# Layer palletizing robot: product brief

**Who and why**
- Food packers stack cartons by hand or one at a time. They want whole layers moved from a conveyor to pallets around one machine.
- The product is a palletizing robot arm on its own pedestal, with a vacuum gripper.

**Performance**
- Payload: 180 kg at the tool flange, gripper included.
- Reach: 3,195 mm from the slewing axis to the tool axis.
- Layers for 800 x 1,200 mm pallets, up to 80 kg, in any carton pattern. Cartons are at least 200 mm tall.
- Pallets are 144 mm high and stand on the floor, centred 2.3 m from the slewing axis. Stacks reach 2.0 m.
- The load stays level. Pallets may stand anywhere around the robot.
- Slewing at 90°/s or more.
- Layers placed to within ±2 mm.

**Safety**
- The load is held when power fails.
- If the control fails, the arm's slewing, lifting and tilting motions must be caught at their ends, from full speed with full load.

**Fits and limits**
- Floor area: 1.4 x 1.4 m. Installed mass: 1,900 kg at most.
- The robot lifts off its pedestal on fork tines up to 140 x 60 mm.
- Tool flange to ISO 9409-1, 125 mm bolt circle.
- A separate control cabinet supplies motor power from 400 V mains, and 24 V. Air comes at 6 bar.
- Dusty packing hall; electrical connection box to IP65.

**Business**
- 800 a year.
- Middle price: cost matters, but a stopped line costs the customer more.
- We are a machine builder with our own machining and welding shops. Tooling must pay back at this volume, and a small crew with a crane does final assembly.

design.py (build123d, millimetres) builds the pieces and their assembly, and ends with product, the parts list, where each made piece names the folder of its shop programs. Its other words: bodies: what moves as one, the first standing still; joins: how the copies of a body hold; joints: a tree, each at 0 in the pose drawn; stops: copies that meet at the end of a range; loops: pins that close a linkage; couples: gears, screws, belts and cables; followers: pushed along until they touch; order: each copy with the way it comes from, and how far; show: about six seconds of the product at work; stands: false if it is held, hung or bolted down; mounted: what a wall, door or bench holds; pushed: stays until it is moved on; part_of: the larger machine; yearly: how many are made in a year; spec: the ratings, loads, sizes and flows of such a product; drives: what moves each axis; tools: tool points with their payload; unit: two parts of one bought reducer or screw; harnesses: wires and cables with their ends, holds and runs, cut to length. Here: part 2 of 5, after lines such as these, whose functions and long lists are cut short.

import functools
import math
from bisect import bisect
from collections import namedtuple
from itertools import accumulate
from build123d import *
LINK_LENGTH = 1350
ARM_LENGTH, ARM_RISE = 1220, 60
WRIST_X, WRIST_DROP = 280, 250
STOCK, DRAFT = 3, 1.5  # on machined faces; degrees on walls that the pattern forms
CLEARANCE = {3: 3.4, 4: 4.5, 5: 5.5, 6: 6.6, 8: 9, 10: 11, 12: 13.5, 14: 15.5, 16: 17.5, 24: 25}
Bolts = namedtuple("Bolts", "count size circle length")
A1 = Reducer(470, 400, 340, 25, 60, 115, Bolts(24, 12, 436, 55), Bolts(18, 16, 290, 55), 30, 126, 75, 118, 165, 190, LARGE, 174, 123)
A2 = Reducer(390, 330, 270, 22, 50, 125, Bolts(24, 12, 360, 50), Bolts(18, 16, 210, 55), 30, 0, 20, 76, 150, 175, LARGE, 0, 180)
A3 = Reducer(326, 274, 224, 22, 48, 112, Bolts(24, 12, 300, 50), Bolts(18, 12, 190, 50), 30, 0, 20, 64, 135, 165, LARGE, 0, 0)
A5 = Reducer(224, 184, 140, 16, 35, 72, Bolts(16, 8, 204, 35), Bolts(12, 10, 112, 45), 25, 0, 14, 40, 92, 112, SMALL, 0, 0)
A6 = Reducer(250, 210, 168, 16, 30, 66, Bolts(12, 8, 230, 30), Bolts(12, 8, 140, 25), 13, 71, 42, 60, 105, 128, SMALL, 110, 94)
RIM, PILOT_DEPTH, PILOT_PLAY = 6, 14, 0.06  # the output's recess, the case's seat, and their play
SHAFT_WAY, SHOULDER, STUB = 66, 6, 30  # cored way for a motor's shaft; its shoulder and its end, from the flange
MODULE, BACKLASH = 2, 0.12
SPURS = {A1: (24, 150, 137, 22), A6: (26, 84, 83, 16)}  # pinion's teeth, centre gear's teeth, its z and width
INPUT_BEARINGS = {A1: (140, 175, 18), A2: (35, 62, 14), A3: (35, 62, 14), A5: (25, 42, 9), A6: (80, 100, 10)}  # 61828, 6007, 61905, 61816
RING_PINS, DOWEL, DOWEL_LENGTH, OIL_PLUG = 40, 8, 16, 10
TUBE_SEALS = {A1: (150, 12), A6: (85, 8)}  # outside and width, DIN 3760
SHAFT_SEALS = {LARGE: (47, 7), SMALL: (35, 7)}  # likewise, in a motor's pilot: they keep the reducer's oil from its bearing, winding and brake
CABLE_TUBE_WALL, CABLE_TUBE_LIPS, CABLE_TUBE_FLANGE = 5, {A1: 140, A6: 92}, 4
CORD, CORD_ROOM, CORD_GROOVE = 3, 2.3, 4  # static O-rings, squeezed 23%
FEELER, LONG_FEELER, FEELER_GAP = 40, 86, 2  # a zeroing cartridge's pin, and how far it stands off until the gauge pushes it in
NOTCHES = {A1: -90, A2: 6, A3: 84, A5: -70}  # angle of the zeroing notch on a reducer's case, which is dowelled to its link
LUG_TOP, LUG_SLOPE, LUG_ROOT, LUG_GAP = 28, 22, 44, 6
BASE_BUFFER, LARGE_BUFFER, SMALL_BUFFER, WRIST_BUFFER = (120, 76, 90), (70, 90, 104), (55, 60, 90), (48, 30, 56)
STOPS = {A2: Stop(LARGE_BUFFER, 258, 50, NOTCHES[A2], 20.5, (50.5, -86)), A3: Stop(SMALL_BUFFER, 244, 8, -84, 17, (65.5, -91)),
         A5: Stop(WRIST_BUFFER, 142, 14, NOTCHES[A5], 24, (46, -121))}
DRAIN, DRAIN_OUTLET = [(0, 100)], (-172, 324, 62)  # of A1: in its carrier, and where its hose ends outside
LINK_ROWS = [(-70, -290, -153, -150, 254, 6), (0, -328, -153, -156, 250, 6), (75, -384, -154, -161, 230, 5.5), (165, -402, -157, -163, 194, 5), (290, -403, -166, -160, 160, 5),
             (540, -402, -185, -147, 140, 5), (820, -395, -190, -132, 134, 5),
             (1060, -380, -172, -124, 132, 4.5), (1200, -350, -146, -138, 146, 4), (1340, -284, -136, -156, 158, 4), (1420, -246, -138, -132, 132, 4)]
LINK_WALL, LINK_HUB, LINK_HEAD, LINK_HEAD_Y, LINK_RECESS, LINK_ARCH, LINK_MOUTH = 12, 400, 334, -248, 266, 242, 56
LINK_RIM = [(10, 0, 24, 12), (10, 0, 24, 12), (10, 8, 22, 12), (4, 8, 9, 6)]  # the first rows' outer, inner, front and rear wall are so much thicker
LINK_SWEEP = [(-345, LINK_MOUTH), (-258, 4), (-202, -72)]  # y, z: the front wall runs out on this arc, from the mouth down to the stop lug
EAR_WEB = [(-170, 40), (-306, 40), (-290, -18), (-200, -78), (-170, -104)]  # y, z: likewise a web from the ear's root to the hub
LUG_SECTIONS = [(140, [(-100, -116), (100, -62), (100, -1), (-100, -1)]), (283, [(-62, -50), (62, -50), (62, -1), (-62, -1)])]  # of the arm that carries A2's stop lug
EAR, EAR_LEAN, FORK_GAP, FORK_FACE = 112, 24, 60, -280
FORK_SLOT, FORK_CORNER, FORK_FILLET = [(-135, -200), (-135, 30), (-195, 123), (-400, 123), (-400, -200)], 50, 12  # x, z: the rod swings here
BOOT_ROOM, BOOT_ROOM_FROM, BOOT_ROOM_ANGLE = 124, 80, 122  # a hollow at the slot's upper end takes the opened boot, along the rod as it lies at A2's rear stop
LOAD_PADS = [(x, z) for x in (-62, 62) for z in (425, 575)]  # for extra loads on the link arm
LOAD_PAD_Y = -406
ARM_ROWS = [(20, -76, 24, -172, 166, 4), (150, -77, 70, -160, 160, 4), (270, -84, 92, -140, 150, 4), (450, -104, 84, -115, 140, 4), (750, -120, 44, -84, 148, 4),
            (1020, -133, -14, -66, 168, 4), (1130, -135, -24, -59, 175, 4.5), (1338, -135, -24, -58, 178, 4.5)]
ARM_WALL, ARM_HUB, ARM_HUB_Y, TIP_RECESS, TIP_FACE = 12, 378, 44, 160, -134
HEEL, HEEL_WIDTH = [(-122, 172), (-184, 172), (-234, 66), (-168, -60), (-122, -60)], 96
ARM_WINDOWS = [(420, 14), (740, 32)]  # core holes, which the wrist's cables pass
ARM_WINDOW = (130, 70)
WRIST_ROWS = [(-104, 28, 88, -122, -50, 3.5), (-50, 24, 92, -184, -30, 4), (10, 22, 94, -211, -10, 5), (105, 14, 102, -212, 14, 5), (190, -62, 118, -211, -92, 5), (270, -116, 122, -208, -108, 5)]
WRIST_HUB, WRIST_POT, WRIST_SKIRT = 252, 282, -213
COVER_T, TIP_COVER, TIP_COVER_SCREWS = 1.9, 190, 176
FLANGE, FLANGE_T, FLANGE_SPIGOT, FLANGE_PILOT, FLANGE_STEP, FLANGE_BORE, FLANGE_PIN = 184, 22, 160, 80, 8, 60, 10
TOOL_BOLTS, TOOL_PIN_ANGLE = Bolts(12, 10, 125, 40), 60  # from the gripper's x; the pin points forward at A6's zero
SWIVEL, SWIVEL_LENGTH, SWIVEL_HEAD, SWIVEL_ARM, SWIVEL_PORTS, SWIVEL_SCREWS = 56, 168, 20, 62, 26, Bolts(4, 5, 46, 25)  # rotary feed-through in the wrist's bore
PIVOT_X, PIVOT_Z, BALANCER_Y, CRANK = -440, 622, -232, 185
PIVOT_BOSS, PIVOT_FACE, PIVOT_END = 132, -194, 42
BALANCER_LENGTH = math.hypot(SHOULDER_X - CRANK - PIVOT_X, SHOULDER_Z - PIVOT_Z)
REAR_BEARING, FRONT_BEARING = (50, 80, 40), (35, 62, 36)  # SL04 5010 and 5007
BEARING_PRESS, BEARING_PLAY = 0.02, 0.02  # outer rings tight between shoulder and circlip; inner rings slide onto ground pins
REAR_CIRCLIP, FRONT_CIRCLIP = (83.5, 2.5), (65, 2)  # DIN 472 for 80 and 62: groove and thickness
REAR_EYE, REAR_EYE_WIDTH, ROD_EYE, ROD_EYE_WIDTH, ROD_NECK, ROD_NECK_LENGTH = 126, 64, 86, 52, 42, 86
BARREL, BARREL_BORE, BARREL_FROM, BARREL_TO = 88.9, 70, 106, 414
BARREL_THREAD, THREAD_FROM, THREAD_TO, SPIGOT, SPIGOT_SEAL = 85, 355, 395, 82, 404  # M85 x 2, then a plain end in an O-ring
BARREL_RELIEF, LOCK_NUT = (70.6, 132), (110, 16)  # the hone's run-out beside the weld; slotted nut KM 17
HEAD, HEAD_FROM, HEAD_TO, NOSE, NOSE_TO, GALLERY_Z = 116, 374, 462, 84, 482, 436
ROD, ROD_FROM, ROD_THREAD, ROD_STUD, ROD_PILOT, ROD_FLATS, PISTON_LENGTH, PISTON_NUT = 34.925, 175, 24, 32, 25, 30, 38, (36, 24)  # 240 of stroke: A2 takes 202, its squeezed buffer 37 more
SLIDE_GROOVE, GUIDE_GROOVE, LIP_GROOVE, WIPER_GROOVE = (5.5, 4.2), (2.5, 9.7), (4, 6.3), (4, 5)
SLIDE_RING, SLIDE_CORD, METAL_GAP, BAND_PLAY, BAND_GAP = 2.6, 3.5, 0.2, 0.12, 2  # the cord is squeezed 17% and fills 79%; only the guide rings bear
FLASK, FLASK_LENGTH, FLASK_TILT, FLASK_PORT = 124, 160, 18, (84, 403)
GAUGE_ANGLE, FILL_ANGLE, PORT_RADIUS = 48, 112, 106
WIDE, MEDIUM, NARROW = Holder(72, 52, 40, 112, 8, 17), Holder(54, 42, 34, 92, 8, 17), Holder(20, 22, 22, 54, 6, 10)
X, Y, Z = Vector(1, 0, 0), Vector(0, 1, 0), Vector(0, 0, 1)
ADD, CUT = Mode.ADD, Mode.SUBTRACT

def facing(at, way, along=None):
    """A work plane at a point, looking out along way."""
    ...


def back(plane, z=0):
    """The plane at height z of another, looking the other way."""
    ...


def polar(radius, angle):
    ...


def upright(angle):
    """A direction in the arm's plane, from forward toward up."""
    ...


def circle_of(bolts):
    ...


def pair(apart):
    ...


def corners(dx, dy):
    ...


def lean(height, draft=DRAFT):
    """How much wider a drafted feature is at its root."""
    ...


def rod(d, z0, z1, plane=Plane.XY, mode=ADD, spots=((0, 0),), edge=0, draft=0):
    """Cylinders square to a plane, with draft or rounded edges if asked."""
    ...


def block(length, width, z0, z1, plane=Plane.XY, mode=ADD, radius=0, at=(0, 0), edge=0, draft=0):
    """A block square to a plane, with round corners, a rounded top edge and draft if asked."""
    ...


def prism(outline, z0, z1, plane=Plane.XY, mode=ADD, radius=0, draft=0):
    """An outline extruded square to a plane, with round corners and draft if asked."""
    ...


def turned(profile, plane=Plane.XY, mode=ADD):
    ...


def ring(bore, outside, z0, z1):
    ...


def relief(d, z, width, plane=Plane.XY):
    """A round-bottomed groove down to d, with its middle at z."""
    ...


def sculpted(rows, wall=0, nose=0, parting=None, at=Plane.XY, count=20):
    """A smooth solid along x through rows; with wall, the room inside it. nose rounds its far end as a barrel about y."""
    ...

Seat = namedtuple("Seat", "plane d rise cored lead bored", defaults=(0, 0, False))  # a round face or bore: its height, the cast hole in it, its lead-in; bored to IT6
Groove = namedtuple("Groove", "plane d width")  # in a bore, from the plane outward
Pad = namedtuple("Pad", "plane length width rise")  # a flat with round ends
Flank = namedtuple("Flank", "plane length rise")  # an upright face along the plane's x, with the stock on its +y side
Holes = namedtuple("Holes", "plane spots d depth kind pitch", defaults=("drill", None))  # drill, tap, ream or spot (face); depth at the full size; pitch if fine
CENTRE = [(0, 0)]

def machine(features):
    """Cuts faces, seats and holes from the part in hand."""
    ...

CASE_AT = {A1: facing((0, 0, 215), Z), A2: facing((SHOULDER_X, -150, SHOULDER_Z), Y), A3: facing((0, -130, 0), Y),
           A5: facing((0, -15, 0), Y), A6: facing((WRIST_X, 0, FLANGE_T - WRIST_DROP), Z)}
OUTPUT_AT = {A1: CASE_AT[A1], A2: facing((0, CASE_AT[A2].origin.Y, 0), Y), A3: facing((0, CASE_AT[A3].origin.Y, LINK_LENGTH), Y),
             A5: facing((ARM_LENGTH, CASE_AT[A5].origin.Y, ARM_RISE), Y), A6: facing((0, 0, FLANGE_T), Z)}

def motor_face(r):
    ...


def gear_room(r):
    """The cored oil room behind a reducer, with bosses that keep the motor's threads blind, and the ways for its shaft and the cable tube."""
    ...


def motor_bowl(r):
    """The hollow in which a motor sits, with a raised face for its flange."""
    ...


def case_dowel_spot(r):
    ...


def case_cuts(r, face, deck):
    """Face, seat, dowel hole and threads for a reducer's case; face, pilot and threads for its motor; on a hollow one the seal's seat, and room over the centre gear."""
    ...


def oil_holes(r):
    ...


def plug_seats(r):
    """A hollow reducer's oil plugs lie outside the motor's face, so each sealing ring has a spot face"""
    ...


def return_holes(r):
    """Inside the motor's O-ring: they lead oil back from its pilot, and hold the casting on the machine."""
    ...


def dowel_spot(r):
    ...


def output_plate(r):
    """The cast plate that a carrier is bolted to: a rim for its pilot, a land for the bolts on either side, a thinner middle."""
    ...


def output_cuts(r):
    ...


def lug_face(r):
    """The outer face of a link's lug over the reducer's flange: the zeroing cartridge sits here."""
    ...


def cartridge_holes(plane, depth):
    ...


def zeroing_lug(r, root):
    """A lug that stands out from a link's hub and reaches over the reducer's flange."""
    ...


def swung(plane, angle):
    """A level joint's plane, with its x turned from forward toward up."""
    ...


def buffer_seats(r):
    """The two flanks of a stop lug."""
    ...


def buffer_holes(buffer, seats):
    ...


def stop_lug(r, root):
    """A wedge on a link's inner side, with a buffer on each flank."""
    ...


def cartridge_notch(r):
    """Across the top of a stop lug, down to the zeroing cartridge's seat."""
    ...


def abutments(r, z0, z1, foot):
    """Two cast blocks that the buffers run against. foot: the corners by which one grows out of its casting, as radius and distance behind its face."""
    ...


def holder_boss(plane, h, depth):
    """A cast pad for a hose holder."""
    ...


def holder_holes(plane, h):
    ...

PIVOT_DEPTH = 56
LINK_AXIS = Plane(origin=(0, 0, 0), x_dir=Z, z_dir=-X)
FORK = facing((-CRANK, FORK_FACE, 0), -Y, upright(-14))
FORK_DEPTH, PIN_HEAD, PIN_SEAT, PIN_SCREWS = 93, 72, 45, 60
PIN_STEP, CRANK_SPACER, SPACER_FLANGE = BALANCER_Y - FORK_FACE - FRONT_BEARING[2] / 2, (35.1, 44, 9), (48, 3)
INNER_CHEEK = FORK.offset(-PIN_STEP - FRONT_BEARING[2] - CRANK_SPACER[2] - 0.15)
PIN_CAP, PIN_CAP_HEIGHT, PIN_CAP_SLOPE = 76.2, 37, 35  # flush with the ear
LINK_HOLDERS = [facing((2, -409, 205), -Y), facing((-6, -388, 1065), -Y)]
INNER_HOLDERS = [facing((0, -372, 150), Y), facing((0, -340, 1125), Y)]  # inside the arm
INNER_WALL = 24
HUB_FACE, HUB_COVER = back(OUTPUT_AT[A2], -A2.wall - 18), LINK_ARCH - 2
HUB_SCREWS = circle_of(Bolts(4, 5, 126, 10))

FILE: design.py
LINK_CUTS = [
    *output_cuts(A2), *output_cuts(A3),
    Seat(FORK.offset(STOCK + 1), PIN_CAP + 2, 72, PIN_CAP - 2 * STOCK), Seat(FORK, PIN_HEAD + 1, STOCK + 1.5), Seat(FORK.offset(-22), PIN_SEAT, 22, 0, 1, True),
    Seat(INNER_CHEEK, PIN_SEAT - 1, STOCK + 1), Seat(FORK.offset(-FORK_DEPTH), FRONT_BEARING[0], FORK_DEPTH + FORK_FACE - INNER_CHEEK.origin.Y, 0, 0, True), Holes(FORK, pair(PIN_SCREWS), 6, 12, "tap"),
    *[Seat(facing(plane.origin + Vector(x, -INNER_WALL, 0), -Y), 22, 12) for plane in INNER_HOLDERS for x, _ in pair(MEDIUM.screws)],
    *[Holes(back(plane, -INNER_WALL), pair(MEDIUM.screws), CLEARANCE[8], INNER_WALL + 2) for plane in INNER_HOLDERS],
    *[Seat(facing((x, LOAD_PAD_Y, z), -Y), 38, STOCK + 1) for x, z in LOAD_PADS], Holes(facing((0, LOAD_PAD_Y, 0), -Y), LOAD_PADS, 10, 26, "tap")]
LINK_JIG = [*cartridge_holes(lug_face(A2), LONG_FEELER - FEELER_GAP), *cartridge_holes(lug_face(A3), FEELER), Holes(HUB_FACE, HUB_SCREWS, 5, 10, "tap"),
            *[holder_holes(plane, WIDE) for plane in LINK_HOLDERS], *[holes for r in (A2, A3) for holes in buffer_holes(STOPS[r].buffer, buffer_seats(r))]]
LINK_TOOLING_JIG = [Holes(OUTPUT_AT[r].offset(-STOCK), corners(50, 50), 6.6, r.wall) for r in (A2, A3)]  # hold the casting on the machine


@functools.cache
def link_shaft():
    return sculpted(LINK_ROWS, parting=0, at=LINK_AXIS, count=26)


def ear_web():
    with BuildPart() as web:
        prism(EAR_WEB, -160, -92, Plane.YZ)
        rod(LINK_ARCH, 0, 450, Plane.XZ, CUT)
    return web.part


def fork_slot():
    with BuildPart() as slot:
        with BuildSketch(Plane.XZ.offset(-BALANCER_Y)) as outline:
            Polygon(*FORK_SLOT, align=None)
            fillet(outline.vertices(), FORK_CORNER)
        extrude(amount=FORK_GAP / 2, both=True)
        fillet(slot.faces().filter_by(Plane.XZ).edges(), FORK_FILLET)
    return slot.part


@functools.cache
def link_room():
    rim = [(z, y0 + outer, y1 - inner, x0 + front, x1 - rear, n) for (z, y0, y1, x0, x1, n), (outer, inner, front, rear) in zip(LINK_ROWS, LINK_RIM)]
    with BuildPart() as room:
        add(sculpted(rim + LINK_ROWS[len(rim):], LINK_WALL, parting=0, at=LINK_AXIS, count=26))
        prism([(-300, -150), (-96, -150), (-96, 62), (-200, 190), (-300, 190)], 100, 450, Plane.XZ, CUT, 40)  # the ear is solid,
        rod(76, 280, 358, Plane.XZ, spots=[(-138, 120)], edge=26)  # but for a dish in its outer cheek
        block(400, 600, LINK_LENGTH - 96, LINK_LENGTH + 200, mode=CUT, at=(0, -250))
        block(400, 100, LINK_LENGTH - 280, LINK_LENGTH - 90, mode=CUT, at=(0, -146))  # thick wall under A3's stop lug
        for r, d in ((A2, A2.output + 50), (A3, A3.output + 60)):
            rod(d, STOCK - r.wall, 30, OUTPUT_AT[r], CUT)
        for plane in INNER_HOLDERS:
            block(MEDIUM.screws + 36, MEDIUM.width + 8, -40, 0, plane, CUT, 10)
    return room.part


@functools.cache
def cast_link_arm():
    head = LINK_HEAD_Y - OUTPUT_AT[A3].origin.Y
    down = upright(270 - EAR_LEAN)
    with BuildPart() as link:
        add(link_shaft())
        with BuildSketch(Plane.YZ):
            with BuildLine():
                ThreePointArc(*LINK_SWEEP)
                Polyline(LINK_SWEEP[0], (-450, LINK_MOUTH), (-450, LINK_SWEEP[2][1]), LINK_SWEEP[2])
            make_face()
        extrude(amount=200, dir=X, mode=CUT)
        with BuildSketch(Plane.XZ):  # the mouth by which the cables enter, and the ear behind it
            x, z = polar(EAR / 2, -EAR_LEAN)
            Polygon((-300, -100), (90, -100), (90, LINK_MOUTH), (x - CRANK + (LINK_MOUTH - z) * math.tan(math.radians(EAR_LEAN)), LINK_MOUTH), (x - CRANK, z),
                    (-CRANK - EAR / 2, 0), (-CRANK - EAR / 2, 120), (-300, 120), align=None)
            Circle(LINK_ARCH / 2)
            with Locations((-CRANK, 0)):
                Circle(EAR / 2, mode=CUT)
        extrude(amount=450, mode=CUT)
        add(ear_web())
        turned([(0, STOCK - A2.wall), (LINK_HUB, STOCK - A2.wall, 12), (LINK_HUB, 0, 4), (0, 0)], OUTPUT_AT[A2])
        turned([(0, head), (LINK_HEAD - 16, head, 18), (LINK_HEAD, 0, 5), (0, 0)], OUTPUT_AT[A3])
        lug, lug_top = swung(OUTPUT_AT[A2], STOPS[A2].angle), A2.flange / 2 + FEELER_GAP + LONG_FEELER
        for radius, outline in LUG_SECTIONS:
            with BuildSketch(Plane(lug.location * Plane.YZ.offset(radius).location)) as across:
                Polygon(*outline, align=None)
                fillet(across.vertices(), 8)
        loft()
        turned([(0, -16), (34, -16, 16), (62, 4), (0, 4)], facing((172, OUTPUT_AT[A2].origin.Y, 66), Y), CUT)  # a dish thins its root
        stop_lug(A2, -10)
        cartridge_notch(A2)
        block(LONG_FEELER - STOCK, LUG_TOP, -10, A2.far - LUG_GAP, lug, radius=3, at=(lug_top - (LONG_FEELER - STOCK) / 2, 0))  # guides the zeroing cartridge
        stop_lug(A3, -56)
        zeroing_lug(A3, LINK_HEAD / 2 - 20)
        for plane in LINK_HOLDERS:
            holder_boss(plane, WIDE, 22)
        rod(30, -12, STOCK, facing((0, LOAD_PAD_Y, 0), -Y), spots=LOAD_PADS, draft=DRAFT)
        add(link_room(), mode=CUT)
        for plane in LINK_HOLDERS:
            rod(24, -30, -8, plane, spots=pair(WIDE.screws))
        turned([(0, STOCK - A3.wall), (LINK_RECESS - 8, STOCK - A3.wall, 8), (LINK_RECESS + 14, -300), (0, -300)], OUTPUT_AT[A3], CUT)
        add(fork_slot(), mode=CUT)
        turned([(0, BOOT_ROOM_FROM - 14), (ROD, BOOT_ROOM_FROM - 14), (BOOT_ROOM, BOOT_ROOM_FROM, 8), (BOOT_ROOM, 200), (0, 200)], facing((-CRANK, BALANCER_Y, 0), upright(BOOT_ROOM_ANGLE)), CUT)
        rod(PIN_SEAT - 2, -2 * STOCK, STOCK, INNER_CHEEK)
        rod(PIN_CAP - 2 * STOCK, STOCK, 100, FORK, CUT)
        output_plate(A2)
        output_plate(A3)
        rod(20, -26, 0, HUB_FACE, spots=HUB_SCREWS)
        turned([(LINK_ARCH, -26), (HUB_COVER + 32, -26), (HUB_COVER + 24, COVER_T, 3), (LINK_ARCH, COVER_T)], HUB_FACE)
    return link.part


def make_link_arm():
    with BuildPart() as link:
        add(cast_link_arm())
        machine(LINK_CUTS + LINK_TOOLING_JIG + LINK_JIG)
    return link.part


# ======== Forearm

TIP = facing((ARM_LENGTH, TIP_FACE, ARM_RISE), -Y)
TIP_SCREWS = circle_of(Bolts(4, 5, TIP_COVER_SCREWS, 10))
ARM_GUIDE = facing((1091, -139, ARM_RISE), -Y, Z)
ARM_HOLDERS = [(facing((500, -12, 143), Z, Y), WIDE), (facing((610, -122, 52), -Y, Z), WIDE),
               (facing((280, -6, 157), Z), MEDIUM), (facing((910, 24, 24), Y, upright(45)), NARROW), (ARM_GUIDE, WIDE)]
LOAD_FACE = facing((-150, -20, HEEL[0][1]), Z, Y)  # for extra loads behind the elbow
ARM_CUTS = [
    *case_cuts(A3, A3.flange + 30, 252), *output_cuts(A5),
    Seat(TIP, TIP_COVER + 4, STOCK + 1, TIP_RECESS), Holes(TIP, TIP_SCREWS, 5, 10, "tap")]
ARM_JIG = [*cartridge_holes(lug_face(A5), FEELER), *[holder_holes(*holder) for holder in ARM_HOLDERS], Holes(LOAD_FACE, pair(50), 12, 22, "tap"), oil_holes(A3),
           *buffer_holes(WRIST_BUFFER, buffer_seats(A5))]
ARM_TOOLING_JIG = [Holes(OUTPUT_AT[A5].offset(-STOCK), CENTRE, 6.6, A5.wall),  # hold the casting on the machine, and drain it
                   *[Holes(facing(spot, -Y), CENTRE, 6.6, 24) for spot in ((440, -105, 30), (715, -120, 48), (785, -123, 48))]]


@functools.cache
def arm_shaft():
    return sculpted(ARM_ROWS, nose=118, count=36)


def arm_heel():
    """Behind the elbow: carries the face for extra loads, and backs the rear abutment."""
    with BuildPart() as heel:
        with BuildSketch(Plane.XZ.offset(-LOAD_FACE.origin.Y)) as outline:
            Polygon(*HEEL, align=None)
            fillet(outline.vertices(), 14)
        extrude(amount=HEEL_WIDTH / 2, both=True)
        fillet(heel.faces().filter_by(Plane.XZ).edges(), 10)
    return heel.part


@functools.cache
def arm_room():
    with BuildPart() as room:
        add(sculpted([*ARM_ROWS[:-1], (ARM_LENGTH - 62, *ARM_ROWS[-2][1:])], ARM_WALL))
        rod(A3.flange + 6, -50, 300, CASE_AT[A3], CUT)
        block(30, 100, -200, 200, mode=CUT, radius=8, at=(STOPS[A3].radius - 6, -80))  # rib behind the front abutment
        rod(TIP_COVER + 12, -200, 50, TIP, CUT)
        for plane, h in ARM_HOLDERS:
            rod(3 * h.size, -4 * h.size, 0, plane, CUT, pair(h.screws))
        for x, z in ARM_WINDOWS:
            block(*ARM_WINDOW, 0, 130, facing((x, 0, z), Y), radius=32)
    return room.part


@functools.cache
def cast_forearm():
    hub = ARM_HUB_Y - CASE_AT[A3].origin.Y
    with BuildPart() as arm:
        add(arm_shaft())
        block(400, 300, 88, 100, facing((330, 0, 0), Y), CUT)  # flat to rest on in the machine
        turned([(0, A3.far - STOCK), (A3.flange + 26, A3.far - STOCK), (ARM_HUB, hub, 36), (0, hub)], CASE_AT[A3])
        abutments(A3, -20, 60, [(265, 70), (196, 88), (180, 80), (205, 40), (215, 16)])
        prism([(-150, 40), (-260, 86), (-254, 122), (-238, 152), (-160, 174), (-120, 140)], 22, 84, Plane.XZ, radius=10)  # root of the rear abutment
        add(arm_heel())
        rod(TIP_COVER - 2, -40, STOCK, TIP, draft=DRAFT)
        prism([(92, -50), (158, -30), (158, -3), (92, -3)], -50, 50, Plane(swung(OUTPUT_AT[A5], STOPS[A5].angle).location * Plane.XZ.location), radius=4)  # root of A5's stop lug
        stop_lug(A5, -10)
        cartridge_notch(A5)
        for plane, h in ARM_HOLDERS:
            holder_boss(plane, h, 30)
        add(arm_room(), mode=CUT)
        motor_bowl(A3)
        turned([(0, STOCK - A5.wall), (TIP_RECESS, STOCK - A5.wall, 4), (TIP_RECESS, -200), (0, -200)], OUTPUT_AT[A5], CUT)
        block(60, 34, -10, 110, facing((-168, -38, 108), Y, upright(58)), CUT, 16)  # cores the heel out
        block(44, 22, 0, 110, facing((-192, -38, 46), Y, upright(110)), CUT, 10)
        gear_room(A3)
        output_plate(A5)
    return arm.part


def make_forearm():
    with BuildPart() as arm:
        add(cast_forearm())
        machine(ARM_CUTS + ARM_TOOLING_JIG + ARM_JIG)
    return arm.part


# ======== Wrist frame

WRIST_HOLDERS = [(facing((262, -146, -143), -Y, upright(62)), WIDE), (facing(upright(75) * 130 + Y * 60, upright(75), Y), NARROW)]
NOTCH_RADIUS, NOTCH_ANGLE, NOTCH_Z = (A6.bore - 1) / 2, 215, A6.deck + 16  # A6 is zeroed on its cable tube
WRIST_CARTRIDGE = Plane(CASE_AT[A6].location * Rot(0, 0, NOTCH_ANGLE) * facing((NOTCH_RADIUS + FEELER_GAP + FEELER, 0, NOTCH_Z), X).location)
SWIVEL_POST = facing((WRIST_X + SWIVEL_ARM, 0, FLANGE_STEP + SWIVEL_LENGTH - WRIST_DROP), Z)  # keeps the feed-through's head from turning
WRIST_REST = facing((-50, 56, 146), Z)  # pad by which the hub is fed, and on which it rests in the machine
WRIST_FLANK = facing((WRIST_X - 8, 186, -141), Z)  # faced square to A6; the frame lies on it while A5's seat is cut
WRIST_CUTS = [*case_cuts(A5, A5.flange + 4, 184), *case_cuts(A6, A6.flange + 6, 178),
              Seat(WRIST_REST.offset(-2), 84, STOCK), Flank(WRIST_FLANK, 96, 42), Pad(WRIST_HOLDERS[0][0], 156, 46, STOCK)]
WRIST_JIG = [*cartridge_holes(WRIST_CARTRIDGE, 30), *[holder_holes(*holder) for holder in WRIST_HOLDERS], oil_holes(A5), oil_holes(A6), Holes(SWIVEL_POST, CENTRE, 6, 14, "tap")]
WRIST_WINDOW, LUG_SWING = facing((46, 60, -166), Y), 2 * STOPS[A5].radius + 62
WRIST_TOOLING_JIG = [Holes(WRIST_WINDOW, pair(90), 6.6, 50)]  # hold the casting on the machine


def wrist_room():
    """The core that hollows the beam"""
    with BuildPart() as room:
        add(sculpted(WRIST_ROWS, ARM_WALL))
        block(100, 300, -250, 50, mode=CUT, at=(WRIST_ROWS[0][0] - 30, 0))
        rod(WRIST_HUB - 10, 0, 200, CASE_AT[A5], CUT)
        rod(LUG_SWING + 2 * ARM_WALL, -200, A5.far + ARM_WALL, CASE_AT[A5], CUT)
        rod(WRIST_POT + 4, 0, 300, CASE_AT[A6], CUT)
        rod(206, -46, 100, motor_face(A6), CUT)
        block(136, 48, 0, 60, WRIST_WINDOW, radius=22)
    return room.part.solids().sort_by(SortBy.VOLUME)[-1]


@functools.cache
def cast_wrist_frame():
    skirt = WRIST_SKIRT - CASE_AT[A6].origin.Z
    with BuildPart() as wrist:
        add(sculpted(WRIST_ROWS))
        add(wrist_room(), mode=CUT)
        turned([(0, skirt), (WRIST_POT - 3, skirt, 6), (WRIST_POT + 2, A6.deck + STOCK, 24), (0, A6.deck + STOCK)], CASE_AT[A6])
        rod(LUG_SWING, -200, A5.far + 2, CASE_AT[A5], CUT)  # the forearm's lug swings here
        turned([(0, A5.far - STOCK), (WRIST_HUB, A5.far - STOCK), (WRIST_HUB - 8, A5.deck - 2, 24), (182, A5.deck - 2), (178, A5.deck + STOCK), (0, A5.deck + STOCK)], CASE_AT[A5])
        abutments(A5, 0, 84, [(158, 36), (70, 70)])
        rod(A5.flange + 10, -10, A5.far - STOCK, CASE_AT[A5], CUT)
        turned([(0, -72), (88, -72, 10), (100, -40, 10), (174, -34, 8), (174, STOCK), (0, STOCK)], motor_face(A6))
        rod(182, STOCK, 100, motor_face(A6), CUT)
        block(200, 200, 189, 210, facing((WRIST_X, 0, -100), Y), CUT)  # flat to rest on in the machine
        block(44, 66, -60, 0, WRIST_REST, radius=5, draft=DRAFT)
        block(28, 36, -24, 0, WRIST_CARTRIDGE, radius=8, at=(0, -4))
        for plane, h in WRIST_HOLDERS:
            holder_boss(plane.offset(2 * (h is WIDE)), h, 36)
        turned([(0, -32), (24, -32), (20, 0), (0, 0)], SWIVEL_POST)
        turned([(0, skirt - 5), (A6.flange + 10, skirt - 5), (A6.flange + 8, A6.far - STOCK), (0, A6.far - STOCK)], CASE_AT[A6], CUT)
        gear_room(A5)
        gear_room(A6)
    return wrist.part


def make_wrist_frame():
    with BuildPart() as wrist:
        add(cast_wrist_frame())
        machine(WRIST_CUTS + WRIST_TOOLING_JIG + WRIST_JIG + [return_holes(A6), plug_seats(A6)])
    return wrist.part


# ======== Cycloidal reducers

def reducer_inside(r):
    """The case's bore, a main bearing's section, the circle of the ring pins, a pin's size and the cranks' throw."""
    bore = r.output + 14
    return bore, round(0.14 * r.length), bore - round(0.08 * r.length), round(0.07 * r.length), round(0.016 * r.length, 1)


def bearing_heights(r):
    return round(0.28 * r.length), round(0.83 * r.length)


def disc_heights(r):
    """Underside of each cycloid disc, and their thickness."""
    return round(0.45 * r.length), round(0.62 * r.length), round(0.15 * r.length)


def crank_spots(r, turn=0):
    return [polar(r.crank, turn + angle) for angle in (0, 120, 240)]


def spline_outline(motor, play=0.0):
    """Six straight-sided splines."""
    inner, outer, width = (size - play for size in motor.spline)
    root, tip = (math.sqrt(d * d - width * width) / 2 for d in (inner, outer))
    return [tuple(Vector(x, y * width / 2).rotate(Axis.Z, angle))[:2] for angle in range(0, 360, 60) for x, y in ((root, -1), (tip, -1), (tip, 1), (root, 1))]

def gear_outline(teeth):
    """Involute spur teeth of 20 degrees, the first on +x."""
    pitch = MODULE * teeth / 2
    base, root, tip = pitch * math.cos(math.radians(20)), pitch - 1.25 * MODULE, pitch + MODULE
    rolled = lambda radius: math.tan(a := math.acos(min(base / radius, 1))) - a
    half = lambda radius: math.degrees((math.pi * MODULE / 2 - BACKLASH) / 2 / pitch + rolled(pitch) - rolled(radius))
    flank = (max(base, root), pitch, tip)
    with BuildSketch() as outline:
        with BuildLine():
            edges = []
            for at in (k * 360 / teeth for k in range(teeth)):
                for way in (-1, 1):
                    edges.append(Edge.make_three_point_arc(*[polar(radius, at + way * half(radius)) for radius in flank]))
                    if base > root:
                        edges.append(Edge.make_line(polar(root, at + way * half(base)), polar(base, at + way * half(base))))
                edges.append(Edge.make_line(polar(tip, at - half(tip)), polar(tip, at + half(tip))))
                edges.append(Edge.make_line(polar(root, at + half(root)), polar(root, at + 360 / teeth - half(root))))
            add(edges)
        make_face()
    return outline.sketch


def make_reducer_case(r):
    bore, section_, pins, pin, _ = reducer_inside(r)
    (low, high), seat, body = bearing_heights(r), r.pilot - PILOT_PLAY, r.pilot - 12
    with BuildPart() as case:
        turned([(bore, RIM + 2), (body - 2, RIM + 2), (body, RIM + 3), (body, r.near), (r.flange, r.near), (r.flange, r.far), (seat, r.far), (seat, r.far + PILOT_DEPTH - 4),
                (body, r.far + PILOT_DEPTH - 1), (body, r.length), (bore, r.length), (bore, high), (pins, high), (pins, low + section_), (bore, low + section_)])
        rod(pin, low + section_ + 1, high - 1, spots=circle_of(Bolts(RING_PINS, pin, pins, 0)))
        rod(CLEARANCE[r.case_bolts.size], r.near, r.far, mode=CUT, spots=circle_of(r.case_bolts))
        add(ring(r.pilot - 2 * CORD_ROOM, r.pilot, r.far + 3, r.far + 3 + CORD_GROOVE), mode=CUT)
        if r in NOTCHES:
            rod(3, r.near, r.far, mode=CUT, spots=[polar(r.flange / 2, -NOTCHES[r])])  # zeroing notch
        rod(DOWEL, r.far - DOWEL_LENGTH / 2 - 2, r.far, mode=CUT, spots=case_dowel_spot(r))
    return case.part


def make_reducer_carrier(r):
    bore, section_, _, _, _ = reducer_inside(r)
    (low, high), bolts = bearing_heights(r), r.output_bolts
    face, seat, (_, middle, width) = r.output - PILOT_PLAY, bore - 2 * section_, INPUT_BEARINGS[r]
    with BuildPart() as carrier:
        turned([(r.bore, 0), (face - 2, 0), (face, 1), (face, low), (seat, low), (seat, low + section_), (r.bore, low + section_)])
        turned([(middle - 6, high - 2), (seat, high - 2), (seat, r.length), (middle, r.length), (middle, r.length - width), (middle - 6, r.length - width)])
        rod(round(0.33 * r.length), low, high, spots=crank_spots(r, 60))
        rod(round(0.2 * r.length), low + 2, r.length, mode=CUT, spots=crank_spots(r))
        rod(bolts.size, 0, bolts.length - r.wall + 4, mode=CUT, spots=circle_of(bolts))
        rod(DOWEL, 0, DOWEL_LENGTH / 2 + 2, mode=CUT, spots=dowel_spot(r))
        if r is A1:
            rod(OIL_PLUG, 0, low + section_, mode=CUT, spots=DRAIN)
    return carrier.part


def make_main_bearing(r):
    """Angular-contact ball bearing; two, preloaded, carry the joint."""
    bore, w, _, _, _ = reducer_inside(r)
    with BuildPart() as bearing:
        add(ring(bore - 2 * w, bore, 0, w))
        add([ring(bore - 1.4 * w, bore - 0.6 * w, z, z + w / 5) for z in (0, w - w / 5)], mode=CUT)
    return bearing.part


def make_cycloid_disc(r):
    _, _, pins, pin, throw = reducer_inside(r)
    outside, thick = pins - pin - 2 * throw - 0.6, disc_heights(r)[2]
    with BuildPart() as disc:
        with BuildSketch():
            Circle(outside / 2)
            with PolarLocations(outside / 2 + pin * 0.3, RING_PINS - 1):  # lobes stop short of the pins
                Circle(pin * 0.7, mode=CUT)
            with Locations(crank_spots(r)):
                Circle(round(0.27 * r.length) / 2, mode=CUT)
            with Locations(crank_spots(r, 60)):
                Circle(round(0.33 * r.length) / 2 + throw + 1, mode=CUT)
            Circle((r.bore / 2 or r.sun) + throw + 1, mode=CUT)
        extrude(amount=thick)
    return disc.part


def make_crankshaft(r):
    """Two eccentrics in opposite phase, and the spur gear that the sun turns."""
    throw, (low, high, thick) = reducer_inside(r)[4], disc_heights(r)
    with BuildPart() as crank:
        rod(round(0.2 * r.length), bearing_heights(r)[0] + 2, r.length + 3)
        for z, way in ((low, 1), (high, -1)):
            rod(round(0.27 * r.length), z, z + thick, spots=[(way * throw, 0)])
        rod(2 * (r.crank - r.sun) - 0.4, r.length + 2, r.length + 14)
    return crank.part


def make_input_gear(r):
    """The sun: splined to the motor, or on a hollow reducer one with the centre gear."""
    journal, _, seat = INPUT_BEARINGS[r]
    with BuildPart() as gear:
        rod(journal - PILOT_PLAY, r.length - seat - 2, r.length + 1)
        rod(journal + 4, r.length - seat - 2, r.length - seat - 0.1)  # circlip
        if r.bore:
            _, teeth, z, width = SPURS[r]
            extrude(Pos(0, 0, z) * gear_outline(teeth), amount=width, dir=Z)
            rod(2 * r.sun, r.length + 0.1, z + 1)
            rod((r.bore + journal) / 2, 0, z + width, mode=CUT)
        else:
            rod(2 * r.sun, r.length + 0.1, r.deck - SHOULDER)
            with BuildSketch(Plane.XY.offset(r.deck - STUB - 2)):
                Polygon(*spline_outline(r.motor), align=None)
            extrude(amount=STUB, mode=CUT)
    return gear.part


def make_shaft_seal(bore, outside, width):
    """Radial lip seal, DIN 3760, with its lip drawn free, inside the shaft."""
    lip = (outside - bore) / 3
    with BuildPart() as seal:
        turned([(bore, 0), (outside, 0), (outside, width), (outside - lip, width), (outside - lip, 2), (bore + lip, 2), (bore + lip, width - 1),
                (bore - 0.4 * lip, width - 1), (bore - 0.4 * lip, 1)])
    return seal.part


def make_tube_seal(r):
    outside, width = TUBE_SEALS[r]
    return make_shaft_seal(r.bore - 1, outside + 0.3, width)  # its rubber case is larger than the seat


def make_pinion(r):
    teeth, _, z, width = SPURS[r]
    hub, height = r.motor.shaft + 3, r.deck - SHOULDER - z + 1
    with BuildPart() as pinion:
        extrude(gear_outline(teeth), amount=width + 2, dir=Z)
        turned([(0, 1), (hub, 1), (hub, height - 0.5), (hub - 1, height), (0, height)])
        with BuildSketch():
            Polygon(*spline_outline(r.motor), align=None)
        extrude(amount=height, mode=CUT)
    return pinion.part


def cable_tube_profile(r):
    outside, lip, top = r.bore - 1, CABLE_TUBE_LIPS[r] - 0.1, r.deck + 24
    bore = outside - 2 * CABLE_TUBE_WALL
    return [(bore, 2 - CABLE_TUBE_FLANGE), (bore + 4, -CABLE_TUBE_FLANGE), (lip, -CABLE_TUBE_FLANGE), (lip, 0), (outside, 0), (outside, top - 4), (outside - 3, top),
            (bore + 4, top), (bore, top - 5)]


TUBE_GROOVE = 8
TUBE_PIN, TUBE_PIN_SPOT = 4, [(-40.5, 0)]  # clocks the A6 tube, and so its notch, to the flange
TUBE_JIG = [Holes(Plane(Rot(0, 0, NOTCH_ANGLE + TOOL_PIN_ANGLE) * facing((NOTCH_RADIUS, 0, NOTCH_Z), X).location), CENTRE, 3, 0.5),
            Holes(back(Plane.XY, -CABLE_TUBE_FLANGE), TUBE_PIN_SPOT, TUBE_PIN, CABLE_TUBE_FLANGE + 1, "ream")]


def make_cable_tube(r):
    with BuildPart() as tube:  # keeps the cables off the gears and the oil in
        turned(cable_tube_profile(r))
        add(ring(r.bore - 2 * CORD_ROOM, r.bore, TUBE_GROOVE, TUBE_GROOVE + CORD_GROOVE), mode=CUT)
        machine(TUBE_JIG if r is A6 else [])
    return tube.part


TOOL_SPOTS = [polar(TOOL_BOLTS.circle / 2, TOOL_PIN_ANGLE + k * 360 / TOOL_BOLTS.count) for k in range(TOOL_BOLTS.count)]
FLANGE_FACE, FLANGE_SPOTS = facing((0, 0, 0), -Z), [(x, -y) for x, y in TOOL_SPOTS]  # seen from below
FLANGE_CUTS = [*[Seat(facing((x, y, FLANGE_T - A6.wall), -Z), 15, FLANGE_T - A6.wall, CLEARANCE[8]) for x, y in circle_of(A6.output_bolts)],
               Holes(FLANGE_FACE, circle_of(A6.output_bolts), CLEARANCE[8], FLANGE_T + 1), Holes(FLANGE_FACE, FLANGE_SPOTS[1:], TOOL_BOLTS.size, FLANGE_T + 4, "tap"),
               Holes(FLANGE_FACE, FLANGE_SPOTS[:1], FLANGE_PIN, 10, "ream"), Holes(OUTPUT_AT[A6], dowel_spot(A6), DOWEL, DOWEL_LENGTH / 2, "ream"),
               Holes(OUTPUT_AT[A6].offset(-CABLE_TUBE_FLANGE), TUBE_PIN_SPOT, TUBE_PIN, TUBE_PIN + 0.5, "ream")]
FLANGE_TOP, FLANGE_LIP = FLANGE_T + RIM, CABLE_TUBE_LIPS[A6]
FLANGE_FRONT = [(FLANGE_PILOT + 2, 0), (FLANGE_PILOT, 1), (FLANGE_PILOT, FLANGE_STEP), (FLANGE_BORE, FLANGE_STEP)]
FLANGE_NOSE = [(FLANGE_SPIGOT - 2, 0), (FLANGE_SPIGOT, 1), (FLANGE_SPIGOT, FLANGE_STEP), (FLANGE - 2, FLANGE_STEP), (FLANGE, FLANGE_STEP + 1)]
FLANGE_REAR = [(A6.output + 2, FLANGE_TOP), (A6.output, FLANGE_TOP - 1), (A6.output, FLANGE_T), (FLANGE_LIP, FLANGE_T),
               (FLANGE_LIP, FLANGE_T - CABLE_TUBE_FLANGE), (FLANGE_BORE, FLANGE_T - CABLE_TUBE_FLANGE)]


def make_tool_flange():
    with BuildPart() as flange:
        turned([*FLANGE_FRONT[::-1], *FLANGE_NOSE, (FLANGE, FLANGE_TOP - 1), (FLANGE - 2, FLANGE_TOP), *FLANGE_REAR])
        machine(FLANGE_CUTS)
    return flange.part


# ======== Servo motors, bought. z runs back from the flange

def motor_inside(m):
    """The housing's bore, the rotor's size, and where the stator, the rear shield and the brake end."""
    return m.square - 24, round(0.52 * m.square), round(0.58 * m.length), round(0.68 * m.length), round(0.84 * m.length)


def motor_sockets(m):
    """Mouths of the power and the resolver socket."""
    return facing((m.square / 2 + 26, 0, round(0.7 * m.length)), X), facing((m.square / 2 + 14, 0, m.length - 20), X)


def shaft_seal_seat(m):
    """The floor of the shaft seal's seat, looking toward the oil."""
    return back(Plane.XY, 1 - RIM + SHAFT_SEALS[m][1])


def make_motor_housing(m):
    bore, _, stack, shield, brake = motor_inside(m)
    with BuildPart() as housing:
        block(m.square, m.square, 0, m.flange, radius=m.square / 7)
        with BuildSketch(Plane.XY.offset(m.flange)) as body:
            Rectangle(m.square - 2, m.square - 2)
            chamfer(body.vertices(), m.square * 0.3)
            with PolarLocations(m.square / 2, 4):
                with GridLocations(0, m.square / 9, 1, 3):
                    Rectangle(7, 5, mode=CUT)
        extrude(amount=stack - m.flange)
        with BuildSketch(Plane.XY.offset(stack)) as end_shield:
            Rectangle(m.square, m.square)
            chamfer(end_shield.vertices(), m.square * 0.305)
        extrude(amount=brake - stack + 6)
        rod(m.square - 16, brake - 10, m.length, edge=8)
        turned([(0, 1 - RIM), (m.pilot - 1, 1 - RIM), (m.pilot - PILOT_PLAY, 1.5 - RIM), (m.pilot - PILOT_PLAY, 0), (0, 0)])
        for mouth, d in zip(motor_sockets(m), (26, 20)):
            rod(d, -18, 0, mouth)
            block(d + 6, d + 4, -30, -14, mouth, radius=3)
        rod(bore, 20, stack + 10, mode=CUT)
        rod(bore - 16, shield, m.length - 5, mode=CUT)
        rod(2 * m.shaft, 4, shield, mode=CUT)
        rod(m.shaft + 0.2, -RIM, 4, mode=CUT)
        rod(SHAFT_SEALS[m][0], 0, SHAFT_SEALS[m][1], shaft_seal_seat(m), CUT)
        add(ring(m.pilot + 4, m.pilot + 10, 0, 2), mode=CUT)
        rod(CLEARANCE[m.bolts.size], 0, m.flange, mode=CUT, spots=circle_of(m.bolts))
    return housing.part


def make_motor_rotor(m):
    _, rotor, stack, _, _ = motor_inside(m)
    with BuildPart() as shaft:
        rod(m.shaft, -SHOULDER, m.length - 10)
        rod(rotor, 34, stack - 4)
        with BuildSketch(Plane.XY.offset(-STUB)):
            Polygon(*spline_outline(m, PILOT_PLAY), align=None)
        extrude(amount=STUB - SHOULDER)
        rod(6, -STUB, -SHOULDER, mode=CUT)
    return shaft.part


def make_motor_stator(m):
    bore, rotor, stack, _, _ = motor_inside(m)
    with BuildPart() as stator:
        add(ring(rotor + 2, bore, 36, stack - 6))
        add(ring(rotor + 8, bore - 14, 23, stack + 7))  # end windings
    return stator.part


def make_motor_brake(m):
    bore, _, _, shield, end = motor_inside(m)
    with BuildPart() as brake:
        add(ring(m.shaft + 1, bore - 24, shield, end))
        add(ring(bore - 44, bore, end - 14, end - 7), mode=CUT)  # friction disc between armature and end plate
    return brake.part


def make_resolver(m):
    with BuildPart() as resolver:
        add(ring(m.shaft + 1, 2 * m.shaft + 6, motor_inside(m)[4], m.length - 14))
    return resolver.part


def make_ring(bore, outside, width):
    """A washer, a flat seal, a small bearing or one ring of a large one."""
    with BuildPart() as plain:
        with BuildSketch():
            Circle(outside / 2)
            Circle(bore / 2, mode=CUT)
        extrude(amount=width)
    return plain.part


def make_motor_bearing(m):
    return make_ring(m.shaft + PILOT_PLAY, 2 * m.shaft, 13)


def make_motor_seal(m):
    return make_o_ring(m.pilot + 4.5, 2.5)


def make_motor_shaft_seal(m):
    return make_shaft_seal(m.shaft, *SHAFT_SEALS[m])


def make_output_seal(r):
    return make_shaft_seal(r.output, reducer_inside(r)[0], 8)


def make_inner_ring(bore, outside, width):
    with BuildPart() as inner:
        turned([(bore + 1.2, 0), ((bore + outside) / 2, 0), ((bore + outside) / 2, width), (bore + 1.2, width), (bore, width - 0.6), (bore, 0.6)])
    return inner.part


def make_outer_ring(bore, outside, width):
    return make_ring((bore + outside) / 2 + PILOT_PLAY, outside, width)


# ======== Counterbalance

EYE_AXIS = facing((0, 0, 0), -Y)
EYE_END, EYE_NECK = BARREL_FROM + 4, 100
BREATHER = facing((-50, 0, 84), -X)
REAR_EYE_CUTS = [
    Seat(EYE_AXIS.offset(REAR_EYE_WIDTH / 2), REAR_EYE + 2, STOCK + 1, 64), Seat(back(EYE_AXIS, -REAR_EYE_WIDTH / 2), REAR_EYE + 2, STOCK + 1, 64),
    Seat(EYE_AXIS.offset(-REAR_BEARING[2] / 2), REAR_BEARING[1] - BEARING_PRESS, (REAR_EYE_WIDTH + REAR_BEARING[2]) / 2, 64, 1, True),
    Seat(back(EYE_AXIS, 1 - REAR_BEARING[2] / 2), 72, (REAR_EYE_WIDTH - REAR_BEARING[2]) / 2 + 1, 64, 0.5),
    Seat(Plane.XY.offset(EYE_END), EYE_NECK + 6, STOCK + 1), Seat(Plane.XY.offset(BARREL_FROM), BARREL + 0.2, EYE_END - BARREL_FROM, 0, 0.5),
    Groove(EYE_AXIS.offset(REAR_BEARING[2] / 2), REAR_CIRCLIP[0], REAR_CIRCLIP[1] + 0.15), Holes(Plane.XY.offset(BARREL_FROM), CENTRE, 6, 26), Seat(BREATHER, 30, STOCK + 1)]
REAR_EYE_JIG = [Holes(BREATHER, CENTRE, 12, 14, "tap", 1.5), Holes(BREATHER, CENTRE, 5, 50)]
ROD_EYE_CORE, CUFF_SEAT, CUFF_Z, CUFF_LENGTH = 38, 39, -73, 12  # the boot's cuff lies in a groove of the neck
ROD_EYE_CUTS = [
    Seat(EYE_AXIS.offset(ROD_EYE_WIDTH / 2), ROD_EYE + 2, STOCK + 1, ROD_EYE_CORE), Seat(back(EYE_AXIS, -ROD_EYE_WIDTH / 2), ROD_EYE + 2, STOCK + 1, ROD_EYE_CORE),
    Seat(EYE_AXIS.offset(-FRONT_BEARING[2] / 2), FRONT_BEARING[1] - BEARING_PRESS, (ROD_EYE_WIDTH + FRONT_BEARING[2]) / 2, ROD_EYE_CORE, 1, True),
    Seat(EYE_AXIS.offset(-FRONT_BEARING[2] / 2 - SPACER_FLANGE[1] - 0.5), 56, SPACER_FLANGE[1] + 1, ROD_EYE_CORE),
    Seat(EYE_AXIS.offset(-ROD_EYE_WIDTH / 2 - 1), CRANK_SPACER[1] + 1, 6, ROD_EYE_CORE),  # this lip keeps the spacer captive and centred
    Groove(EYE_AXIS.offset(FRONT_BEARING[2] / 2), FRONT_CIRCLIP[0], FRONT_CIRCLIP[1] + 0.15),
    Seat(back(Plane.XY, -ROD_NECK_LENGTH), ROD_NECK + 6, STOCK + 1), Holes(back(Plane.XY, -ROD_NECK_LENGTH), CENTRE, ROD_THREAD, ROD_STUD + 4, "tap", 2)]


def eye_casting(outside, width, cored, neck):
    with BuildPart() as eye:
        half = width / 2 + STOCK
        turned(neck)
        turned([(0, -half), (outside - 3, -half, 7), (outside, 0, 100), (outside - 3, half, 7), (0, half)], EYE_AXIS)
        rod(cored, -half, half, EYE_AXIS, CUT)
    return eye.part


def port_boss(port, d, length, edge=2):
    """It lies in the parting, so its ends are shallow cones."""
    cone = lean(d) / 2
    turned([(0, -length), (d, cone - length, edge), (d, STOCK - cone, edge), (0, STOCK)], port)


def ridge(z, way):
    """Cuts an end that stands across the parting to a low roof, for draft. z: the finished face."""
    top, eaves = z + way * (STOCK + 0.4), z + way * (STOCK + 0.4 - lean(35))
    prism([(0, top), (70, eaves), (70, top + way * 9), (-70, top + way * 9), (-70, eaves)], -62, 62, Plane.YZ, CUT)


def cast_cylinder_eye():
    with BuildPart() as eye:
        add(eye_casting(REAR_EYE, REAR_EYE_WIDTH, 64, [(0, 40), (54, 40), (56, 68, 12), (EYE_NECK, 96, 10), (EYE_NECK, EYE_END + 5), (0, EYE_END + 5)]))
        ridge(EYE_END, 1)
        port_boss(BREATHER, 26, 30)
    return eye.part


def make_cylinder_eye():
    with BuildPart() as eye:
        add(cast_cylinder_eye())
        machine(REAR_EYE_CUTS + REAR_EYE_JIG)
    return eye.part


def cast_rod_eye():
    groove = [(ROD_NECK, CUFF_Z + CUFF_LENGTH + 2), (CUFF_SEAT, CUFF_Z + CUFF_LENGTH), (CUFF_SEAT, CUFF_Z), (ROD_NECK, CUFF_Z - 2)]
    with BuildPart() as eye:
        add(eye_casting(ROD_EYE, ROD_EYE_WIDTH, ROD_EYE_CORE, [(0, -30), (ROD_NECK - 4, -30), *groove, (ROD_NECK, -ROD_NECK_LENGTH - 5), (0, -ROD_NECK_LENGTH - 5)]))
        ridge(-ROD_NECK_LENGTH, -1)
    return eye.part


def make_rod_eye():
    with BuildPart() as eye:
        add(cast_rod_eye())
        machine(ROD_EYE_CUTS)
    return eye.part


BARREL_END = [(SPIGOT - 2, BARREL_TO), (SPIGOT - 0.1, BARREL_TO - 3), (SPIGOT - 0.1, THREAD_TO + 2), (BARREL_THREAD, THREAD_TO)]


def make_barrel():
    with BuildPart() as barrel:
        turned([(BARREL_RELIEF[0], BARREL_FROM), (BARREL, BARREL_FROM), (BARREL, THREAD_FROM - 5), (BARREL_THREAD - 3, THREAD_FROM - 5), (BARREL_THREAD - 3, THREAD_FROM),
                (BARREL_THREAD, THREAD_FROM), *BARREL_END[::-1], (BARREL_BORE + 3, BARREL_TO), (BARREL_BORE, BARREL_TO - 4), (BARREL_BORE, BARREL_RELIEF[1] + 1), BARREL_RELIEF])
    return barrel.part


def make_lock_nut():
    outside, width = LOCK_NUT
    with BuildPart() as nut:
        turned([(BARREL_THREAD, 0), (outside - 12, 0), (outside, 3.5), (outside, width), (BARREL_THREAD, width)])
        for angle in (0, 90, 180, 270):
            block(7, 8, 0, width, Plane(Rot(0, 0, angle)), CUT, at=(outside / 2, 0))
    return nut.part


FLASK_PORTS = [facing((way * FLASK_PORT[0], 0, FLASK_PORT[1]), upright(way * FLASK_TILT - 90), Y) for way in (-1, 1)]
END_PORTS = [facing((way * PORT_RADIUS, 0, GALLERY_Z), X * way) for way in (-1, 1)]
GAUGE_PORT, FILL_PORT = [facing((*polar(radius, 180 + angle), GALLERY_Z - 8), (*polar(1, 180 + angle), 0), Z) for radius, angle in ((74, GAUGE_ANGLE), (61, FILL_ANGLE))]
ROD_BORE, OIL_ROOM, HEAD_FLOOR = ROD + 2 * METAL_GAP, (60, 442), BARREL_TO + 1  # half a turn is left to set the head square to the eye
HEAD_GROOVES = ((GUIDE_GROOVE, 445), (SLIDE_GROOVE, 458), (LIP_GROOVE, 465.5), (WIPER_GROOVE, 475))
SPIGOT_BORE = [(SPIGOT + 0.8, THREAD_TO + 5), (SPIGOT, THREAD_TO + 6), (SPIGOT, HEAD_FLOOR)]
HEAD_BORE = [(BARREL_THREAD, HEAD_FROM), (BARREL_THREAD, THREAD_TO), (BARREL_THREAD + 1, THREAD_TO), (BARREL_THREAD + 1, THREAD_TO + 5), *SPIGOT_BORE,
             (OIL_ROOM[0], HEAD_FLOOR), OIL_ROOM, (ROD_BORE, OIL_ROOM[1]), (ROD_BORE, NOSE_TO)]
PORT_CUTS = [Seat(port, d, STOCK + 1) for ports, d in ((FLASK_PORTS, 49), (END_PORTS, 36), ([GAUGE_PORT, FILL_PORT], 32)) for port in ports]  # for the fittings' face seals
FLASK_JIG = [hole for port in FLASK_PORTS for hole in (Holes(port, CENTRE, 18, 15, "tap", 1.5), Holes(port, CENTRE, 6, 35))]
GALLERY_JIG = [hole for port, depth in zip((*END_PORTS, GAUGE_PORT, FILL_PORT), (80, 80, 48, 35)) for hole in (Holes(port, CENTRE, 12, 13, "tap", 1.5), Holes(port, CENTRE, 9, depth))]


def cast_cylinder_head():
    with BuildPart() as head:
        turned([(0, HEAD_FROM - 4), (HEAD, HEAD_FROM - 4, 6), (HEAD, HEAD_TO - 2, 8), (NOSE, HEAD_TO), (NOSE, NOSE_TO + 5), (0, NOSE_TO + 5)])
        ridge(HEAD_FROM, -1)
        ridge(NOSE_TO, 1)
        for flask, end_port in zip(FLASK_PORTS, END_PORTS):
            port_boss(flask, 48, 58, 6)
            port_boss(end_port, 34, 70)
        for port in (GAUGE_PORT, FILL_PORT):  # each is drawn down to the parting
            rod(29, -30, STOCK - 1, port)
            with BuildSketch(port.offset(STOCK)):
                Circle(15)
            with BuildSketch(facing((port.origin.X, 0, port.origin.Z), -Y, Z)):
                Circle(21)
            loft()
        turned([(0, HEAD_FROM - 9), (76, HEAD_FROM - 9), (76, BARREL_TO - STOCK), (54, BARREL_TO - STOCK), (54, OIL_ROOM[1] - STOCK), (29, OIL_ROOM[1] - STOCK),
                (29, NOSE_TO + 9), (0, NOSE_TO + 9)], mode=CUT)
    return head.part


def make_cylinder_head():
    with BuildPart() as head:
        add(cast_cylinder_head())
        turned([(0, HEAD_FROM - 9), (HEAD + 9, HEAD_FROM - 9), (HEAD + 9, HEAD_FROM), *HEAD_BORE, (HEAD, NOSE_TO), (HEAD, NOSE_TO + 9), (0, NOSE_TO + 9)], mode=CUT)
        for (depth, width), z in HEAD_GROOVES:
            rod(ROD + 2 * depth, z, z + width, mode=CUT)
        rod(SPIGOT + 2 * CORD_ROOM, SPIGOT_SEAL, SPIGOT_SEAL + CORD_GROOVE, mode=CUT)
        machine(PORT_CUTS + FLASK_JIG)
        machine(GALLERY_JIG)
    return head.part


ROD_LENGTH = BALANCER_LENGTH - ROD_NECK_LENGTH - ROD_FROM
ROD_TAIL = PISTON_LENGTH + PISTON_NUT[1] + 4
ROD_CUTS = [Pad(facing((way * ROD_FLATS / 2, 0, ROD_LENGTH - 18), X * way), 46, 22, STOCK) for way in (-1, 1)]  # spanner flats, outside the seals' track
PISTON, PISTON_BORE, PISTON_O_RING = BARREL_BORE - 2 * METAL_GAP, ROD_PILOT + 0.04, 26
PISTON_GROOVES = ((GUIDE_GROOVE, 3), (SLIDE_GROOVE, 17), (GUIDE_GROOVE, 25.5))
PISTON_SEAT = [(ROD_PILOT, 0), (ROD_PILOT, PISTON_LENGTH - 7), (ROD_THREAD, PISTON_LENGTH - 5)]


def rod_stud(start, end):
    """A thread with its relief, measured from the rod's shoulder."""
    return [(ROD_THREAD - 3, start), (ROD_THREAD - 3, start + 5), (ROD_THREAD, start + 5), (ROD_THREAD, end - 1.5), (ROD_THREAD - 3, end), (0, end)]


def make_piston_rod():
    shoulder = [(ROD, -3), (ROD - 2, 0)]
    with BuildPart() as piston_rod:
        turned([*[(d, -z) for d, z in (shoulder + PISTON_SEAT + rod_stud(PISTON_LENGTH - 5, ROD_TAIL))[::-1]], *[(d, ROD_LENGTH + z) for d, z in shoulder + rod_stud(0, ROD_STUD)]])
        machine(ROD_CUTS)
    return piston_rod.part


def make_piston():
    with BuildPart() as piston:
        turned([(PISTON_BORE, 0), (PISTON - 2, 0), (PISTON, 1), (PISTON, PISTON_LENGTH - 1), (PISTON - 2, PISTON_LENGTH), (PISTON_BORE + 1, PISTON_LENGTH), (PISTON_BORE, PISTON_LENGTH - 1)])
        add([ring(BARREL_BORE - 2 * depth, BARREL_BORE, z, z + width) for (depth, width), z in PISTON_GROOVES], mode=CUT)
        rod(ROD_PILOT + 2 * CORD_ROOM, PISTON_O_RING, PISTON_O_RING + CORD_GROOVE, mode=CUT)
    return piston.part


def make_running_ring(on_rod, thickness, groove):
    """A slide ring or a guide ring, which runs on the rod or in the barrel."""
    bore = ROD if on_rod else BARREL_BORE - 2 * thickness
    with BuildPart() as running:
        add(ring(bore, bore + 2 * thickness, 0.1, groove[1] - 0.1))
        if groove is GUIDE_GROOVE:  # a band has play, and a gap between its ends
            track = ROD if on_rod else BARREL_BORE
            add(ring(track - BAND_PLAY, track + BAND_PLAY, 0, groove[1]), mode=CUT)
            block(bore, BAND_GAP, 0, groove[1], mode=CUT, at=(bore / 2, 0))
    return running.part


def make_lip_ring(groove):
    """A U-ring or a wiper, with its lips drawn free and toward +z."""
    outside, width = ROD + 2 * groove[0], groove[1] - 0.3
    with BuildPart() as lips:
        turned([(ROD, 0), (outside, 0), (outside + 0.8, width), (outside - 2.4, width), ((ROD + outside) / 2, width / 2), (ROD + 2.4, width), (ROD - 0.8, width)])
    return lips.part


PIVOT_COLLAR = PIVOT_FACE - BALANCER_Y - REAR_BEARING[2] / 2
PIVOT_TOP, PIVOT_SHOULDER, CAP, CAP_HEIGHT, CAP_STEP = PIVOT_COLLAR + REAR_BEARING[2], 60, 76, 11, 3.5
PIVOT_SEAT, PIVOT_JOURNAL, PIVOT_TIP = REAR_BEARING[0] + 0.07, REAR_BEARING[0] - BEARING_PLAY, PIVOT_TOP - 0.3  # short, so that the cap clamps the bearing
CAP_SCREWS = Bolts(4, 8, 30, 25)
PIVOT_PIN_CUTS = [Holes(Plane.XY.offset(PIVOT_TIP), circle_of(CAP_SCREWS), CAP_SCREWS.size, 18, "tap")]
CAP_CUTS = [Holes(Plane.XY.offset(CAP_HEIGHT), circle_of(CAP_SCREWS), CLEARANCE[CAP_SCREWS.size], CAP_HEIGHT + 1)]
PIN_HEAD_T, PIN_SHANK, PIN_JOURNAL = 6, PIN_SEAT - BEARING_PLAY, FRONT_BEARING[0] - BEARING_PLAY
PIN_RELIEF = (33.4, -PIN_STEP - 1.5, 3)  # 58 kN bend the pin here with 170 MPa, 360 in the notch
CRANK_PIN = [(PIN_JOURNAL - 2.4, 0.5 - FORK_DEPTH), (PIN_JOURNAL, 2.5 - FORK_DEPTH), (PIN_JOURNAL, -PIN_STEP - 1), (PIN_JOURNAL + 2, -PIN_STEP), (PIN_SHANK - 1, -PIN_STEP),
             (PIN_SHANK, 1.5 - PIN_STEP), (PIN_SHANK, 0), (PIN_HEAD, 0)]
PIN_CAP_SCREWS = [(-11, 22, 30), (11, 37, 45)]  # y, height of the seat, length
CRANK_PIN_CUTS = [Holes(Plane.XY.offset(PIN_HEAD_T), pair(PIN_SCREWS), CLEARANCE[6], PIN_HEAD_T + 1),
                  Holes(Plane.XY.offset(PIN_HEAD_T), [(0, y) for y, _, _ in PIN_CAP_SCREWS], 5, 10, "tap")]


def make_pivot_pin():
    with BuildPart() as pin:
        turned([(0, 2 - PIVOT_DEPTH), (PIVOT_SEAT - 2, 2 - PIVOT_DEPTH), (PIVOT_SEAT, 5 - PIVOT_DEPTH), (PIVOT_SEAT, 0), (PIVOT_SHOULDER, 0), (PIVOT_SHOULDER, PIVOT_COLLAR),
                (PIVOT_JOURNAL, PIVOT_COLLAR), (PIVOT_JOURNAL, PIVOT_TIP - 1), (PIVOT_JOURNAL - 2, PIVOT_TIP), (0, PIVOT_TIP)])
        machine(PIVOT_PIN_CUTS)
    return pin.part


def make_pivot_cap():
    with BuildPart() as cap:
        turned([(0, 0), (PIVOT_SHOULDER, 0), (PIVOT_SHOULDER, CAP_STEP), (CAP, CAP_STEP), (CAP, CAP_HEIGHT - 1), (CAP - 2, CAP_HEIGHT), (0, CAP_HEIGHT)])
        machine(CAP_CUTS)
    return cap.part


def make_crank_pin():
    with BuildPart() as pin:
        turned([(0, CRANK_PIN[0][1]), *CRANK_PIN, (PIN_HEAD, PIN_HEAD_T - 1), (PIN_HEAD - 2, PIN_HEAD_T), (0, PIN_HEAD_T)])
        relief(*PIN_RELIEF)
        machine(CRANK_PIN_CUTS)
    return pin.part


def make_crank_spacer():
    (bore, outside, length), (flange, thickness) = CRANK_SPACER, SPACER_FLANGE
    with BuildPart() as spacer:
        turned([(bore, 0), (flange, 0), (flange, thickness), (outside, thickness), (outside, length - 0.5), (outside - 1, length), (bore, length)])
    return spacer.part


PIN_CAP_JIG = [Holes(back(Plane.XY), pair(PIN_SCREWS), 12, 8)]  # room for the screws' heads
PIN_CAP_CUTS = [cut for y, z, _ in PIN_CAP_SCREWS for cut in (Seat(facing((0, y, z), Z), 13.5, 14), Holes(Plane.XY.offset(z), [(0, y)], CLEARANCE[5], z + 0.5))]


def make_pin_cap():
    with BuildPart() as cap:
        rod(PIN_CAP, 0, 2 * PIN_CAP_HEIGHT)
        split(bisect_by=Plane(Pos(0, 0, PIN_CAP_HEIGHT) * Rot(PIN_CAP_SLOPE, 0, 0)), keep=Keep.BOTTOM)
        machine(PIN_CAP_CUTS + PIN_CAP_JIG)
    return cap.part


def hexagon(flats, z0, z1, mode=ADD):
    with BuildSketch(Plane.XY.offset(z0)) as six:
        RegularPolygon(flats / 2, 6, major_radius=False)
    extrude(six.sketch, amount=z1 - z0, mode=mode)


def make_accumulator():
    end = 22 + FLASK_LENGTH
    with BuildPart() as flask:
        turned([(0, -12), (18, -12), (18, 0), (34, 0), (34, 20), (FLASK, 44, 52), (FLASK, end, 50), (20, end), (20, end + 6, 2), (0, end + 6)])
        hexagon(41, 0, 14)
        turned([(0, -12), (8, -12), (8, 24), (FLASK - 10, 49, 46), (FLASK - 10, end - 6, 46), (0, end - 6)], mode=CUT)
    return flask.part
